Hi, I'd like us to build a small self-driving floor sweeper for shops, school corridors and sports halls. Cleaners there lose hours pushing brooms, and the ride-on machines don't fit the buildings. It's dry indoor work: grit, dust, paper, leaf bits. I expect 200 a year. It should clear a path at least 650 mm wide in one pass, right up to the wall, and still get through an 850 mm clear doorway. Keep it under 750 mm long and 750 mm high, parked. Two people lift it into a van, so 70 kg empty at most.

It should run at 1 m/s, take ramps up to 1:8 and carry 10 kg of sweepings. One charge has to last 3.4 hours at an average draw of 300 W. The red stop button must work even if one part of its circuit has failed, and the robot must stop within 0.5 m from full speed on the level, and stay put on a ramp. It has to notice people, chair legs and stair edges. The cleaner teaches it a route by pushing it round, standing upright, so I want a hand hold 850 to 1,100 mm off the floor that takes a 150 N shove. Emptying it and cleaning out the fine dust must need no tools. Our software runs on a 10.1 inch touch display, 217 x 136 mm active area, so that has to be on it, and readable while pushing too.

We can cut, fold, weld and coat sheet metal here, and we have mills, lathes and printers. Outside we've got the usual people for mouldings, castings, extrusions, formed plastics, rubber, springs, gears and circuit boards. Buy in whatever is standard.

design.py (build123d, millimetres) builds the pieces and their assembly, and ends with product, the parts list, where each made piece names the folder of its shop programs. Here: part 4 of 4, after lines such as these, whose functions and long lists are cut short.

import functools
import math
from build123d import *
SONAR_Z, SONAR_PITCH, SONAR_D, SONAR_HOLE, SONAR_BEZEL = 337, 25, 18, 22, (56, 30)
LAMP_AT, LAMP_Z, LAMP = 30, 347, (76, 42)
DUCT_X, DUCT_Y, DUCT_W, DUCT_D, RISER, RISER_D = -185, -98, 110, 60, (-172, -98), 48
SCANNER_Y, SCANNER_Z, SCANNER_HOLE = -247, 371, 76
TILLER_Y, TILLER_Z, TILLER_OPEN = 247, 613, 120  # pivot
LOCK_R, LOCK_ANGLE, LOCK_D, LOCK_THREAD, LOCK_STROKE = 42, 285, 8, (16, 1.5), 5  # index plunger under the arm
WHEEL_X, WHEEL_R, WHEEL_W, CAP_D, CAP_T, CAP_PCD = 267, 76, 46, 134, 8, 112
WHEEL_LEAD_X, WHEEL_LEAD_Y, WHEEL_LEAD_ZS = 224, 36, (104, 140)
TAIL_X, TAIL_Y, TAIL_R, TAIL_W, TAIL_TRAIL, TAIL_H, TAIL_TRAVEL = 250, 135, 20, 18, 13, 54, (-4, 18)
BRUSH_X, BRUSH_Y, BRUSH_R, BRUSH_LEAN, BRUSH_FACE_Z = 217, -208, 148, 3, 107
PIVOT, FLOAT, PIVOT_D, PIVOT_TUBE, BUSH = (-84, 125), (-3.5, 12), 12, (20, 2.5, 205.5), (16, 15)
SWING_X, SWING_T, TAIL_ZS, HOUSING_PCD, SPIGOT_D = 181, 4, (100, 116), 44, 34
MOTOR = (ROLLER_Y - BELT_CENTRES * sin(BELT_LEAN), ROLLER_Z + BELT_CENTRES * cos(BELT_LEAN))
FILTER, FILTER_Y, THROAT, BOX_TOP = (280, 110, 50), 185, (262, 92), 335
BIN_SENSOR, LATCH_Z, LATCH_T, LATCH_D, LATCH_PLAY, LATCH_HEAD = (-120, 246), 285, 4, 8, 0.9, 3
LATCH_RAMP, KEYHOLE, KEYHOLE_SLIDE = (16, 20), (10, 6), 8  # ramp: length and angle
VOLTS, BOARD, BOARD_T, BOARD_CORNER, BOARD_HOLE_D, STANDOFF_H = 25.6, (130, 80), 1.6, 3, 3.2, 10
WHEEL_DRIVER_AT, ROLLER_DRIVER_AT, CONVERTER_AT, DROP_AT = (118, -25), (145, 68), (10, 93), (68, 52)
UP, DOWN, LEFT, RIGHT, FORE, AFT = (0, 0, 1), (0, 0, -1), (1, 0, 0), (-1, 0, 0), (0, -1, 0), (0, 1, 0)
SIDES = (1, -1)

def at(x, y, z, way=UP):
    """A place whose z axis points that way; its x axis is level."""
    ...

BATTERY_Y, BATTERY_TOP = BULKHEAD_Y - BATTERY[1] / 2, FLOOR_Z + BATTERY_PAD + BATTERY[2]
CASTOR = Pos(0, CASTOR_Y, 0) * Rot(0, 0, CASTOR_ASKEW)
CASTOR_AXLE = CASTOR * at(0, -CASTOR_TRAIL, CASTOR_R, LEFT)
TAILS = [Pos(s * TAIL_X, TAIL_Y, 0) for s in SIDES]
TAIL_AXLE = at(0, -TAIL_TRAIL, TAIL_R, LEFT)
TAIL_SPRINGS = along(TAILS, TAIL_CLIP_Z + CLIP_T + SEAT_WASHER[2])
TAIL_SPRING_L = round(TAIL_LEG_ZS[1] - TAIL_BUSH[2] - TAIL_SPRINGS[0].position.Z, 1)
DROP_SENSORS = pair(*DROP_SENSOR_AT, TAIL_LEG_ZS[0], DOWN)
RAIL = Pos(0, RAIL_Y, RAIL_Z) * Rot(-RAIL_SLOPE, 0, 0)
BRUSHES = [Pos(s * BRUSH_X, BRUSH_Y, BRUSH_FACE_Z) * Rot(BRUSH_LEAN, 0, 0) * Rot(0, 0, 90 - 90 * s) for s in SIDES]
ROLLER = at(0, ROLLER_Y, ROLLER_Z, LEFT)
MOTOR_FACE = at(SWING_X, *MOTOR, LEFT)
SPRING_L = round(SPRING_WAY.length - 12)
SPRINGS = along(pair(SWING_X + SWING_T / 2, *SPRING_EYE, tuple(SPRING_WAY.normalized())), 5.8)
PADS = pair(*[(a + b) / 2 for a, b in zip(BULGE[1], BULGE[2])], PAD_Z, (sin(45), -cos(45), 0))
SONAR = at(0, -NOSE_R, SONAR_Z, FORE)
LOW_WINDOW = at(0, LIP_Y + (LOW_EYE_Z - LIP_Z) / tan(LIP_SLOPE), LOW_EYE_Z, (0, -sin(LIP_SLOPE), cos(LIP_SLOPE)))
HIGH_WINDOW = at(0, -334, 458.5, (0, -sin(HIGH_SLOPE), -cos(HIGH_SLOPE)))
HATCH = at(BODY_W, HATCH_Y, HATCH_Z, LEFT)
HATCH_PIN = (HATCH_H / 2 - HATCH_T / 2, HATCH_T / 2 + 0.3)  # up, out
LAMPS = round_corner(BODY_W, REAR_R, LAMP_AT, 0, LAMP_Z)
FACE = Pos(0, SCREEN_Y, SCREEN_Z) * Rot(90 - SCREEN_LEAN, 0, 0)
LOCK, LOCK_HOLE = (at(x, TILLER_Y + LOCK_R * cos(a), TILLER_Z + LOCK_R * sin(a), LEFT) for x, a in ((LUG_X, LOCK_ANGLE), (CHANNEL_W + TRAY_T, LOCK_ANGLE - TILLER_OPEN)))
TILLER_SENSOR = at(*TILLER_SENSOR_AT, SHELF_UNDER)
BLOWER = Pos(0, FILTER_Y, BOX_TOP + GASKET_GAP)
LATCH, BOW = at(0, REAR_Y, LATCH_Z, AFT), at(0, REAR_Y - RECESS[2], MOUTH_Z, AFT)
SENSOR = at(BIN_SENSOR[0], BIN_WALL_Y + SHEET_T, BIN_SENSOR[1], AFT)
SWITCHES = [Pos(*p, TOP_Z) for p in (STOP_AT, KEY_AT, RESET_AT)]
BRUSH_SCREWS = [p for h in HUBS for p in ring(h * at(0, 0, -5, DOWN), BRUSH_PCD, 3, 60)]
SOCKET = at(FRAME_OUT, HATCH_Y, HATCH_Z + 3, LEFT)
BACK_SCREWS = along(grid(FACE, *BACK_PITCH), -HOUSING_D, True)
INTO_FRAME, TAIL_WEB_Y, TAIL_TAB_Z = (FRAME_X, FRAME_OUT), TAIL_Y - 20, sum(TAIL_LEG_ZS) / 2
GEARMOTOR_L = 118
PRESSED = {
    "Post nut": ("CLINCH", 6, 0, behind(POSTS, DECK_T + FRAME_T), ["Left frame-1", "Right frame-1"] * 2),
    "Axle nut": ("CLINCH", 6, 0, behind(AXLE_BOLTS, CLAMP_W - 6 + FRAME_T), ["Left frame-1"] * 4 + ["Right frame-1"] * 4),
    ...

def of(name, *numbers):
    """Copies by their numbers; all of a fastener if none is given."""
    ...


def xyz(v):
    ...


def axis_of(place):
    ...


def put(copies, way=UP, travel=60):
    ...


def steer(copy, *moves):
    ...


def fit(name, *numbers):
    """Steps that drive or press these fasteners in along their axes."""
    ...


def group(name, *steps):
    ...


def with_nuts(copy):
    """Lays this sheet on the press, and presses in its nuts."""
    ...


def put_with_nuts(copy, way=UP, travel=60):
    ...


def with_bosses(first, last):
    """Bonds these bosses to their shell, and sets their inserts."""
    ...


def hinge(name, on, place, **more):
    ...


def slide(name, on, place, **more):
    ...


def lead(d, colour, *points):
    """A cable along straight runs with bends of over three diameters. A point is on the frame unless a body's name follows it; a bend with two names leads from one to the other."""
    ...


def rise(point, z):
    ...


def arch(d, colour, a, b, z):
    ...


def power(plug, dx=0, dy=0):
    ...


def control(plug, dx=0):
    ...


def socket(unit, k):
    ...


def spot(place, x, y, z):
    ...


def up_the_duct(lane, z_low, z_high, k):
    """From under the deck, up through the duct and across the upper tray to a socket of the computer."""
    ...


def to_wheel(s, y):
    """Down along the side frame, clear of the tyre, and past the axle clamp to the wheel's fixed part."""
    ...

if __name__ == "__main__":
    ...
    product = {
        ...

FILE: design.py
        "joins": [
            # MIG stitch welds in the steel, TIG in the aluminium
            *[[a, b, "weld"] for a in ("Floor-1", "Bin wall-1") for b in ("Left frame-1", "Right frame-1")],
            *[["Floor-1", c, "weld"] for c in of("Cheek", 1, 2)],
            *[[a, b, "weld"] for a in ("Bin wall-1", "Tunnel hood-1") for b in of("Tunnel side", 1, 2)],
            ["Tunnel hood-1", "Bin wall-1", "weld"],
            *[[f"{side} {kind} bracket-1", f"{side} frame-1", "weld"] for side in ("Left", "Right") for kind in ("shell", "tail")],
            *[["Pivot tube-1", arm, "weld"] for arm in ("Drive arm-1", "Idler arm-1")],
            *[[a, f"{side} spine-1", "weld"] for a in ("Channel-1", "Stop bar-1") for side in ("Left", "Right")],
            ["Stop bar-1", "Channel-1", "weld"],
            ["Lock lug-1", "Tiller arm-1", "weld"],
            ["Cable duct-1", "Deck-1", "weld"],
            ["Screen back-1", "Tiller arm-1", "weld"],
            *[[plate, other, "weld"] for plate in of("Neck plate", 1, 2) for other in ("Tiller arm-1", "Screen back-1", "Handlebar-1")],
            *[[f"Tail bush-{k}", f"{side} tail bracket-1", "press"] for k, side in enumerate(("Left", "Right") * 2, 1)],
            *[[copy, host, "press"] for name, row in PRESSED.items() for copy, host in zip(of(name), row[4])],
            *[[f"{a}-{k}", b if "-" in b else f"{b}-{k}", kind] for k in (1, 2) for a, b, kind in (
                ("Pivot bush", "Pivot tube-1", "press"), ("Inner ring", "Roller shaft-1", "press"), ("Outer ring", "Bearing housing", "press"), ("Hatch pin", "Hatch hinge-1", "glue"),
                ("Grip", "Handlebar-1", "press"), ("Bar plug", "Handlebar-1", "press"), ("Battery pad", "Floor-1", "glue"), ("Buffer", "Channel-1", "glue"),
                ("Sonar head", "Sonar bezel-1", "glue"), ("Lamp", "Lamp lens", "glue"), ("Lamp lens", "Rear shell-1", "glue"))],
            *[[f"Shell boss-{k + 1}", shell, "glue"] for k, shell in enumerate(["Front shell-1"] * 4 + ["Rear shell-1"] * 6 + ["Upper shell-1"] * 12)],
            *[[rim, shell, "glue"] for rim in of("Nose rim", 1, 2) for shell in ("Upper nose-1", "Upper shell-1")],
            *[[a, b, "glue"] for a, b in (
                ("Upper nose-1", "Upper shell-1"), ("Sonar bezel-1", "Front shell-1"), ("Low camera cup-1", "Front shell-1"), ("Low window-1", "Low camera cup-1"), ("High camera cup-1", "Upper nose-1"),
                ("High window-1", "High camera cup-1"), ("Hatch hinge-1", "Rear shell-1"), ("Hatch magnet-1", "Hatch-1"), ("Mouth seal-1", "Bin wall-1"), ("Bin guide-1", "Left frame-1"), ("Bin guide-2", "Right frame-1"), ("Top seal-1", "Filter frame-1"),
                ("Battery pad-3", "Battery strap-1"), ("Battery pad-4", "Battery strap-2"), ("Buffer-3", "Bin wall-1"), ("Buffer-4", "Bin wall-1"),
                ("Filter gasket-1", "Filter box-1"), ("Blower gasket-1", "Filter box-1"))],
        ],
        "joints": [
            *[hinge(f"{side} wheel", "frame", at(s * WHEEL_X, 0, WHEEL_R, LEFT)) for s, side in zip(SIDES, ("left", "right"))],
            *[hinge(f"{side} brush", "frame", place) for place, side in zip(BRUSHES, ("left", "right"))],
            hinge("castor swivel", "frame", CASTOR * Pos(0, 0, 82)),
            hinge("castor wheel", "castor swivel", CASTOR_AXLE),
            *[joint for place, side in zip(TAILS, ("left", "right")) for joint in (
                slide(f"{side} tail lift", "frame", place * Pos(0, 0, TAIL_TAB_Z), range=list(TAIL_TRAVEL)),
                hinge(f"{side} tail swivel", f"{side} tail lift", place * Pos(0, 0, TAIL_H - 5)),
                hinge(f"{side} tail wheel", f"{side} tail swivel", place * TAIL_AXLE))],
            hinge("roller float", "frame", at(0, *PIVOT, LEFT), range=list(FLOAT)),
            hinge("roller", "roller float", ROLLER),
            hinge("roller motor", "roller float", MOTOR_FACE),
            hinge("blower", "frame", BLOWER * Pos(0, 0, 30)),
            hinge("bin latch", "frame", LATCH, holds_by=["Latch washer-1", "Bin latch-1"]),
            slide("bin", "frame", RAIL * at(0, 0, 0, AFT), range=[0, 190], comes_out=True, after={"bin latch": 90}),
            hinge("hatch", "frame", HATCH * at(0, *HATCH_PIN, RIGHT), range=[0, 180], holds_by="hand"),
            hinge("tiller", "frame", at(0, TILLER_Y, TILLER_Z, RIGHT), range=[0, TILLER_OPEN], holds_by=["Hinge case-1", "Hinge shaft-1"]),
            slide("tiller lock", "tiller", LOCK, range=[0, LOCK_STROKE], after={"tiller": TILLER_OPEN}),
        ],
        "stops": [
            {"joint": "roller float", "at": FLOAT[0], "between": ["Drive arm-1", "Frame pin-1"]},
            {"joint": "roller float", "at": FLOAT[1], "between": ["Drive arm-1", "Frame pin-3"]},
            *[{"joint": f"{side.lower()} tail lift", "at": end, "between": between} for k, side in ((1, "Left"), (2, "Right"))
              for end, between in zip(TAIL_TRAVEL, ([f"Tail clip-{k}", f"{side} tail bracket-1"], [f"Tail stem-{k}", f"Tail bush-{k}"]))],
            {"joint": "tiller", "at": 0, "between": ["Tiller arm-1", "Buffer-1"]},
            {"joint": "tiller", "at": TILLER_OPEN, "between": ["Tiller arm-1", "Channel-1"]},
        ],
        "couples": [{"follows": "roller motor", "drive": "roller", "between": ["Small pulley-1", "Large pulley-1"], "belt": "Belt-1"}],
        "springs": [{"copy": f"Relief spring-{k + 1}", "from": ["roller float", xyz(p.position)], "to": ["frame", xyz(spot(p, 0, 0, SPRING_L))]} for k, p in enumerate(SPRINGS)]
        + [{"copy": f"Tail spring-{k + 1}", "from": [f"{side} tail lift", xyz(p.position)], "to": ["frame", xyz(spot(p, 0, 0, TAIL_SPRING_L))]} for k, (p, side) in enumerate(zip(TAIL_SPRINGS, ("left", "right")))],
        "drives": [
            *[{"joint": f"{side} wheel", "by": [f"Wheel stator-{k}", f"Wheel rotor-{k}"], "rated": 5, "peak": 12, "speed": 900, "brake": True} for k, side in ((1, "left"), (2, "right"))],
            *[{"joint": f"{side} brush", "by": [f"Brush motor-{k}", f"Brush shaft-{k}"], "rated": 1.8, "peak": 4, "speed": 600} for k, side in ((1, "left"), (2, "right"))],
            {"joint": "roller", "by": ["Roller motor-1", "Roller rotor-1"], "rated": 1.2, "peak": 2.4, "speed": 4500},
            {"joint": "blower", "by": ["Blower-1", "Impeller-1"], "rated": 0.08, "peak": 0.15, "speed": 54000},
        ],
        "tools": [{"on": "Bin-1", "at": [0, FILTER_Y, 120], "payload_kg": 10}],
        "rolls": {"along": list(FORE), "wheels": [["left wheel", "Tyre-1"], ["right wheel", "Tyre-2"], ["castor wheel", "Castor tyre-1", "Castor tyre-2"],
                                                  ["left tail wheel", "Tail wheel-1"], ["right tail wheel", "Tail wheel-2"]]},
        "carries": [{"on": ["Bin-1"], "newtons": 100}],
        # Rails
        #   battery 25.6 V, 50 A: through the main fuse to two contactors in series, to the logic fuse (5 A) of the power board, and through the charge fuse (30 A) to the side socket
        #   motors 25.6 V, 23 A rated and 46 A peak, behind both contactors: wheels and their brakes 30 A, roller 10 A, blower 7.5 A, side brushes 5 A, each on a fuse of the power board
        #   logic 25.6 V, 2 A, behind the main switch: control board, contactor coils, lamps, proximity sensors and the converter
        #   12 V, 8 A, from the converter: computer, and through it display, scanner, radio and the cameras' 5 V
        #   5 V and 3.3 V, 0.5 A, on the control board: microcontroller, CAN, ultrasonic pair
        # Drivers and inputs
        #   hub motors and their encoders: the wheel driver, on CAN. Roller motor and Hall sensors: the roller driver
        #   wheel brakes, 0.35 A each: the wheel driver's brake outputs. Their springs apply them whenever the motors' rail is dead: 2 x 8 N m stop the robot in 0.4 m and hold it on 1:8
        #   side brushes, lamps, contactor coils and precharge: switches on the control board. Blower: its own driver, set by the control board
        #   each contact of the stop button lies in series with one contactor's coil, and either cuts all drives
        #   the control board measures the motors' rail: before each start it tries each contactor alone for a welded contact, then closes the first and fills the capacitors through 10 ohms
        #   the precharge bridges only the second contactor: a core of that one's lead, with a 5 A fuse in line, taps the link between the two. The first cuts it, and shows a switch stuck on when tried alone
        #   reset button, ultrasonic pair, and bin, tiller and drop sensors are inputs of the control board; so is the charge socket's pilot, which bars driving while the plug is in
        #   with the tiller lifted the robot stops and stays braked; a press on the reset button then frees it to be pushed, while the wheel driver holds it to walking pace, and a second press brakes it again
        # Where one cable is drawn it holds all the cores of its plug; plugs and cable ties are not drawn
        "cables": [
            arch(6, "red", (95, BATTERY_Y + 5, BATTERY_TOP + 8), socket("fuse", 0), 352),
            arch(6, "black", (-95, BATTERY_Y + 5, BATTERY_TOP + 8), power("motors in", 0, -3.6), 350),
            arch(6, "red", socket("fuse", 1), socket("contactor", 0), 348),
            arch(6, "red", socket("contactor", 1), socket("second contactor", 0), 348),
            arch(6, "red", socket("second contactor", 1), power("motors in", 0, 3.6), 360),
            arch(4, "red", socket("fuse", 1), socket("charge fuse", 0), 318),
            arch(4, "red", socket("fuse", 1), power("logic in"), 322),
            arch(7, "black", power("wheels"), socket("wheel driver", 0), 340),
            arch(5, "black", power("roller"), socket("roller driver", 0), 330),
            lead(5, "black", *rise(power("blower"), 377), (-100, FILTER_Y, 377), spot(BLOWER, -30, 0, 39)),
            arch(4, "black", power("brushes"), control("brushes"), 315),
            arch(4, "black", power("logic"), control("logic"), 315),
            arch(4, "black", control("converter"), socket("converter", 0), 324),
            *[lead(7, "black", *rise(socket("wheel driver", k), 336), *detour, (s * 226, -42, 336), (s * 226, -42, 285), (s * 226, 12, 240), (s * 226, 12, 205), *to_wheel(s, -WHEEL_LEAD_Y))
              for k, s, detour in ((1, 1, []), (2, -1, [(35, -82, 336), (-125, -82, 336), (-170, -42, 336)]))],
            *[lead(3, "red", *rise(socket("wheel driver", k), 346), *detour, (s * 235, -52, 346), (s * 235, -52, 280), (s * 235, -10, 200), *to_wheel(s, WHEEL_LEAD_Y))
              for k, s, detour in ((4, 1, []), (5, -1, [(50, -89, 346), (-125, -89, 346), (-170, -52, 346)]))],
            *[lead(4, "black", *rise(control(plug), z), (s * 170, -130, z), (s * 205, -206, z - 25), spot(BRUSHES[0], s * (BRUSH_X - 12) - BRUSH_X, 8, GEARMOTOR_L))
              for plug, s, z in (("left brush", 1, 369), ("right brush", -1, 326))],
            lead(6, "black", *rise(socket("roller driver", 1), 333), (DROP_AT[0] + 4, DROP_AT[1], 333), (DROP_AT[0] + 4, DROP_AT[1], 228), (10, 30, 228), (10, *MOTOR, "roller float"), (SWING_X - 76, *MOTOR, "roller float")),
            arch(3, "grey", control("roller"), socket("roller driver", 2), 378),
            lead(3, "grey", *rise(control("blower"), 371), (-90, FILTER_Y - 9, 371), spot(BLOWER, -28.5, -9, 33)),
            *[arch(3, "grey", control("contactors", dx), socket(name, 2), z) for name, dx, z in (("contactor", -2.5, 356), ("second contactor", 2.5, 340))],
            *[lead(3, "grey", *rise(control(plug), z), (s * 150, 100, z), (p.position.X, 100, z), (*tuple(p.position)[:2], 250), spot(p, 0, 0, -36))
              for plug, s, z, p in zip(("left drop", "right drop"), SIDES, (322, 312), DROP_SENSORS)],
            arch(3, "grey", control("can", 3), socket("wheel driver", 3), 352),
            arch(3, "grey", control("can"), (-6, BATTERY_Y + 7, BATTERY_TOP + 8), 364),
            lead(3, "grey", *rise(control("bin"), 318), (DROP_AT[0] - 5, DROP_AT[1], 318), (DROP_AT[0] - 5, DROP_AT[1], BIN_SENSOR[1]), (BIN_SENSOR[0], 30, BIN_SENSOR[1]), spot(SENSOR, 0, 0, -36)),
            *[lead(3, "grey", *rise(control("sonar", dx), 343 + 2 * dx), (-40, -200, 343 + 2 * dx), (0, -270, SONAR_Z + dz), spot(SONAR, 0, dz, -14)) for dx, dz in ((2, SONAR_PITCH / 2), (-2, -SONAR_PITCH / 2))],
            *[lead(2, colour, *rise(control("lamps", dx), LAMP_Z + dz), (s * 140, 112, LAMP_Z + dz), spot(p, 0, dz, -70), spot(p, 0, dz, -10))
              for s, p, pin in zip(SIDES, LAMPS, (0, 2.5)) for colour, dx, dz in (("red", -2.5, 2), ("black", pin, -2))],
            *[lead(d, colour, spot(SOCKET, dy, dz, -4), spot(SOCKET, dy, dz, -20), spot(SOCKET, dy, z - SOCKET.position.Z, -20), *rise(end, z)[::-1])
              for d, colour, dy, dz, z, end in ((5, "red", -5, 0, 358, socket("charge fuse", 1)), (5, "black", 5, 0, 364, (-95, BATTERY_Y - 1, BATTERY_TOP + 8)), (3, "grey", 0, 6, 352, control("charger")))],
            lead(3, "grey", *rise(control("tiller"), 366), (RISER[0] + 2, RISER[1] + 13, 366), (RISER[0] + 2, RISER[1] + 13, 520), (-100, 60, 520), *rise(spot(TILLER_SENSOR, 0, 0, -36), 520)[::-1]),
            lead(5, "black", *rise(socket("converter", 1), 372), *up_the_duct((13, 7), 372, 548, 1)),
            lead(4, "grey", *rise(control("can", -3), 358), *up_the_duct((-13, 13), 358, 532, 0)),
            lead(5, "blue", (0, SCANNER_Y + 25, 378), (0, -160, 378), *up_the_duct((13, -7), 374, 548, 2)),
            lead(4, "black", spot(LOW_WINDOW, 0, 5, -35), spot(LOW_WINDOW, 0, 22, -35), (-25, -284, 335), *up_the_duct((3, -14), 335, 556, 3)),
            *[lead(d, "grey", *rise(control("stop", dx), z), (RISER[0] + lane, RISER[1], z), (RISER[0] + lane, RISER[1], z + 190), *rise(spot(p, 0, 0, -28), z + 190)[::-1])
              for p, d, dx, lane, z in zip(SWITCHES, (4, 3, 3), (0, -3, 3), (-16, -9, -2), (380, 375, 384))],
            lead(4, "black", spot(HIGH_WINDOW, 5, -1, -18.5), spot(HIGH_WINDOW, 25, -1, -18.5), (25, -255, 470), (25, -150, 532), (socket("computer", 4)[0], -110, 532), *rise(socket("computer", 4), 532)[::-1]),
            lead(5, "blue", *rise(socket("radio", 0), 530), (-100, 80, 530), *rise(socket("computer", 7), 530)[::-1]),
            lead(6, "black", (*spot(FACE, 0, 20, -19.5), "tiller"), (*spot(FACE, 0, 44, -24), "tiller"), (0, -225, TILLER_Z, "tiller"), (0, TILLER_Y - 60, TILLER_Z, "tiller"),
                 (0, TILLER_Y, TILLER_Z, "tiller", "frame"), (0, TILLER_Y, 540), (0, 110, 540), *rise(socket("computer", 6), 540)[::-1]),
        ],

        # Service: the bin pulls out and bares the filter; brushes and skirts come off from below. The belt is changed on the bench: the roller unit drops out once its motor, stops and rod are off.
        # With the front shell off the battery and the fuses are free, and with the rear one sprung off over the wheels, the board tray and the blower. The computer lies under the left cover.
        # The leads that climb the duct are plugged into the boards before the shells go on, and into computer, switches and tiller sensor before the top covers; the tiers part at those plugs.
        "order": [
            *with_nuts("Floor-1"), *put_with_nuts("Cheek-1", UP, 200), *put_with_nuts("Cheek-2", UP, 200),
            group("tunnel", *with_nuts("Bin wall-1"), *put_with_nuts("Tunnel side-1", FORE), *put_with_nuts("Tunnel side-2", FORE), *put_with_nuts("Tunnel hood-1", FORE, 180)),
            group("left side", *with_nuts("Left frame-1"), *put_with_nuts("Left shell bracket-1", LEFT), put("Left tail bracket-1", LEFT)), put("@left side", LEFT),
            put("@tunnel", RIGHT, 480),
            group("right side", *with_nuts("Right frame-1"), *put_with_nuts("Right shell bracket-1", RIGHT), put("Right tail bracket-1", RIGHT)), put("@right side", RIGHT),
            put("Front flap-1", FORE, 20), put("End strip-1", FORE, 20), put("End skirt-1", AFT, 20), put("End strip-2", AFT, 20), *fit("Skirt screw", *range(1, 9)),
            group("roller unit",
                  put("Pivot tube-1"), put("Drive arm-1", LEFT), put("Idler arm-1", RIGHT), put("Pivot bush-1", LEFT), put("Pivot bush-2", RIGHT),
                  group("left bearing", put("Bearing housing-1"), put(["Outer ring-1", "Inner ring-1"], RIGHT, 20)),
                  group("right bearing", put("Bearing housing-2"), put(["Outer ring-2", "Inner ring-2"], LEFT, 20)),
                  put("@right bearing", RIGHT, 30), put("Roller shaft-1", LEFT, 400), put("@left bearing", LEFT, 40), *fit("Housing screw"),
                  put("Belt guard-1", LEFT, 30), *fit("Guard screw"), put("Large pulley-1", LEFT, 30), put("Large set screw-1", AFT, 90), put("Belt-1", LEFT, 30),
                  put("Roller half-1", AFT, 120), put("Roller half-2", FORE, 18), *fit("Roller screw")),
            put("@roller unit", DOWN, 260), put("Pivot rod-1", LEFT, 440), put(of("Pivot clip", 1, 2), FORE, 20),
            put(of("Frame pin", 1, 2), DOWN, 80), steer("Frame pin-3", (0, 0, 120)), steer("Frame pin-4", (0, 0, 120)), put(of("Frame pin", 5, 6), UP, 60), *fit("Pin screw"),
            put("Relief spring-1", FORE, 20), put("Relief spring-2", FORE, 20),
            group("roller motor", put(["Roller motor-1", "Roller rotor-1"])), steer("@roller motor", (-30, 0, 0), (0, 0, 120)), *fit("Motor screw"),
            put("Small pulley-1", LEFT, 30), put("Small set screw-1", UP, 60),  # through the frame's hole into the belt, with the motor slack in its slots
            steer("Access plug-1", (12, 0, 0), (0, 0, 200)), put("Pulley cover-1", LEFT, 20), *fit("Pulley cover screw"),
            put(of("Side skirt", 1, 2), DOWN, 50), put(of("Side strip", 1, 2), DOWN, 50), *fit("Skirt screw", *range(9, 13)),
            put("Axle clamp-1", LEFT), put("Axle clamp-2", RIGHT), *fit("Axle bolt"),
            *[put([f"Wheel stator-{k}", f"Wheel brake-{k}", f"Wheel rotor-{k}", f"Tyre-{k}"], way) for k, way in ((1, LEFT), (2, RIGHT))],
            put(of("Axle plate", 1, 2), DOWN), *fit("Axle screw"), put("Wheel cap-1", LEFT), put("Wheel cap-2", RIGHT), *fit("Cap screw"),
            put(["Castor plate-1", "Castor fork-1", "Castor hub-1", *of("Castor tyre", 1, 2)], DOWN),
            put(of("Castor nut", 1, 2), LEFT, 20), put(of("Castor nut", 3, 4), RIGHT, 20), *fit("Castor screw"),
            *[step for k, out in ((1, LEFT), (2, RIGHT)) for step in (
                put(f"Tail bush-{k}", DOWN, 10), put(f"Tail bush-{k + 2}", DOWN, 10), put(f"Spring seat-{k}", out, 30), put(f"Tail spring-{k}", out, 30),
                put(f"Tail plunger-{k}", DOWN, 100), put(f"Tail clip-{k}", AFT, 20), put([f"Tail stem-{k}", f"Tail fork-{k}", f"Tail wheel-{k}"], DOWN, 20))],
            put(of("Drop sensor", 1, 2), DOWN, 50), put(of("Sensor nut", 3, 5), DOWN, 20), put(of("Sensor nut", 4, 6), UP, 40),
            *[step for k in (1, 2) for step in (
                group(f"brush drive {k}", put(f"Brush bracket-{k}"), put([f"Brush motor-{k}", f"Brush shaft-{k}"], axis_of(BRUSHES[0])), *fit("Gearbox screw", *range(4 * k - 3, 4 * k + 1)),
                      put(f"Brush hub-{k}", axis_of(BRUSH_SCREWS[0])), *fit("Hub set screw", k)),
                put(f"@brush drive {k}", UP, 90))],
            *fit("Bracket screw"),
            put(of("Battery pad", 1, 2)), put("Battery-1", UP, 220),
            group("top strap", put("Battery strap-1"), put("Battery pad-3", DOWN)), put("@top strap", UP, 140),
            group("front strap", put("Battery strap-2"), put("Battery pad-4", AFT)), put("@front strap", FORE, 140), *fit("Strap screw"),
            put(["Mouth seal-1", *of("Buffer", 3, 4)], AFT), put("Bin guide-1", RIGHT, 20), put("Bin guide-2", LEFT, 20), put("Bin sensor-1", AFT), put("Sensor nut-1", AFT, 20), put("Sensor nut-2", FORE, 40),
            put("Charge socket-1", LEFT, 70), *fit("Socket screw"),
            group("air", put("Filter box-1"), *fit("Blower insert"), put("Filter gasket-1", DOWN), put("Blower gasket-1"), put(["Blower-1", "Impeller-1"]), *fit("Blower screw")), put("@air"), *fit("Box screw"),
            put(of("Filter stud", 1, 2), DOWN, 12), put("Filter-1", DOWN),
            group("filter frame", put("Filter frame-1"), put("Top seal-1", DOWN)), steer("@filter frame", (0, KEYHOLE_SLIDE, 0), (0, 0, -60)), *fit("Filter screw"),
            group("electrics", *with_nuts("Board tray-1"), put("Grommet-1", UP, 10), put(["Power board-1", "Control board-1"]), *fit("Board screw"),
                  put(["Wheel driver-1", "Roller driver-1", "Converter-1", *of("Contactor", 1, 2), "Main fuse-1", "Charge fuse-1"]), *fit("Unit screw")),
            steer("@electrics", (0, 0, 8), (-3, 0, 0), (0, 0, 130)), *fit("Tray screw"),
            group("rear shell", put("Rear shell-1"), *with_bosses(5, 10),
                  *[step for k, p in enumerate(LAMPS, 1) for step in (put(f"Lamp lens-{k}", axis_of(p), 20), put(f"Lamp-{k}", -Plane(p).z_dir, 20))],
                  group("hatch", put("Hatch-1"), put("Hatch magnet-1", RIGHT, 10), put("Hatch hinge-1", UP, 10), put("Hatch pin-1", AFT, 50), put("Hatch pin-2", FORE, 50)), put("@hatch", LEFT, 20)),
            put("@rear shell", UP, 320),
            group("front shell", put("Front shell-1"), *with_bosses(1, 4), *[put(f"Corner pad-{k}", axis_of(p), 20) for k, p in enumerate(PADS, 1)], *fit("Pad screw"),
                  put("Sonar bezel-1", FORE, 20), put(of("Sonar head", 1, 2), AFT, 30),
                  group("low eye", put("Low camera cup-1"), put("Low camera-1", axis_of(LOW_WINDOW)), *fit("Camera screw", 1, 2), put("Low window-1", axis_of(LOW_WINDOW))), put("@low eye", axis_of(LOW_WINDOW))),
            put("@front shell", FORE, 300), *fit("Shell screw"),
            group("deck", put("Deck-1"), put("Cable duct-1"), put("Deck grommet-1", DOWN, 10), put("Deck plug-1", UP, 10), group("scanner", *with_nuts("Scanner cradle-1"), put("Scanner-1"), *fit("Scanner screw")), put("@scanner", DOWN, 80), *fit("Cradle screw")),
            put("@deck"), *fit("Deck screw"), put(of("Post", 1, 2, 3, 4)),
            group("upper tier",
                  *with_nuts("Upper tray-1"), put("Tray grommet-1", UP, 10), put(["Computer-1", "Radio-1"]), *fit("Computer screw"),
                  group("upper shell", put("Upper shell-1"), *with_bosses(11, 22), put("Upper nose-1", FORE), steer("Nose rim-1", (-20, 20, 0)), steer("Nose rim-2", (20, 20, 0)), *fit("Rim insert"),
                        group("high eye", put("High camera cup-1"), put("High camera-1", axis_of(HIGH_WINDOW)), *fit("Camera screw", 3, 4), put("High window-1", axis_of(HIGH_WINDOW))),
                        put("@high eye", axis_of(HIGH_WINDOW))),
                  put("@upper shell"), *fit("Foot screw"),
                  group("spine", *with_nuts("Channel-1"), *put_with_nuts("Left spine-1", LEFT), put("Stop bar-1", AFT, 20), *put_with_nuts("Right spine-1", RIGHT), put(of("Buffer", 1, 2)),
                        put("Tiller sensor-1", DOWN, 20), put("Sensor nut-7", UP, 20), put("Sensor nut-8", DOWN, 40),
                        group("tiller", put("Tiller arm-1"), put("Screen back-1", axis_of(FACE)), put("Neck plate-1", LEFT), put("Neck plate-2", RIGHT), put("Handlebar-1", LEFT, 300), put("Lock lug-1", DOWN),
                              put(of("Knuckle", 1, 2), AFT, 70), *fit("Knuckle screw"),
                              group("screen", put("Screen housing-1"), *fit("Back insert"), put("Display-1", axis_of(BACK_SCREWS[0])), *fit("Display screw")), put("@screen", axis_of(FACE)), *fit("Back screw"),
                              put("Grip-1", LEFT, 200), put("Grip-2", RIGHT, 200), put("Bar plug-1", LEFT), put("Bar plug-2", RIGHT)),
                        put("@tiller", UP, 180), put(["Hinge case-1", "Hinge shaft-1"], LEFT), put(["Hinge case-2", "Hinge shaft-2"], RIGHT), *fit("Hinge screw"),
                        put(["Lock body-1", "Lock pin-1"], RIGHT, 20)),
                  put("@spine", UP, 200), *fit("Spine screw")),
            put("@upper tier"), put(of("Post bolt"), UP, 270),
            group("switches", put("Right cover-1"), put(["Stop switch-1", "Stop button-1"]), put(["Main switch-1", "Main knob-1"]), put("Reset button-1"), put(["Stop nut-1", *of("Switch nut", 1, 2)], DOWN, 40)),
            steer("Left cover-1", (0, 4, 30), (220, 0, 0)), steer("@switches", (0, 4, 30), (-220, 0, 0)), put([s for k, s in enumerate(of("Cover screw"), 1) if k not in (7, 8)], UP, 90),
            *[steer(s, (0, 0, 15), (0, -30, 0), (0, 0, 80)) for s in of("Cover screw", 7, 8)], *fit("End screw"),
            group("bin", put("Bin-1"), put("Bin handle-1", AFT), put(of("Handle washer", 1, 2), FORE, 160), *fit("Handle screw")), put("@bin", Plane(RAIL).y_dir, 190),
            put("Bin latch-1", AFT, 20), put("Latch washer-1", AFT, 20), put("Latch pivot-1", AFT, 20), *fit("Latch screw"),
            put(of("Side brush", 1, 2), axis_of(BRUSH_SCREWS[0])), *fit("Brush screw"),
        ],
        "show": [
            {"move": {"roll": 500, "left brush": -540, "right brush": 540, "roller": -1440, "blower": 2880}, "seconds": 2.5, "steady": True},
            {"move": {"roll": 700, "left brush": -900, "right brush": 900, "roller": -2160, "blower": 4320, "roller float": 8}, "seconds": 1, "steady": True},
            {"move": {"roller float": 0, "tiller": TILLER_OPEN, "bin latch": 90}, "seconds": 1.5},
            {"move": {"tiller lock": LOCK_STROKE, "bin": 120, "hatch": 90}, "seconds": 1},
        ],
        "spec": {"grams": 55000, "size": [730, None, 675], "volts": VOLTS, "watts": 300, "run_hours": 3.4},
    }
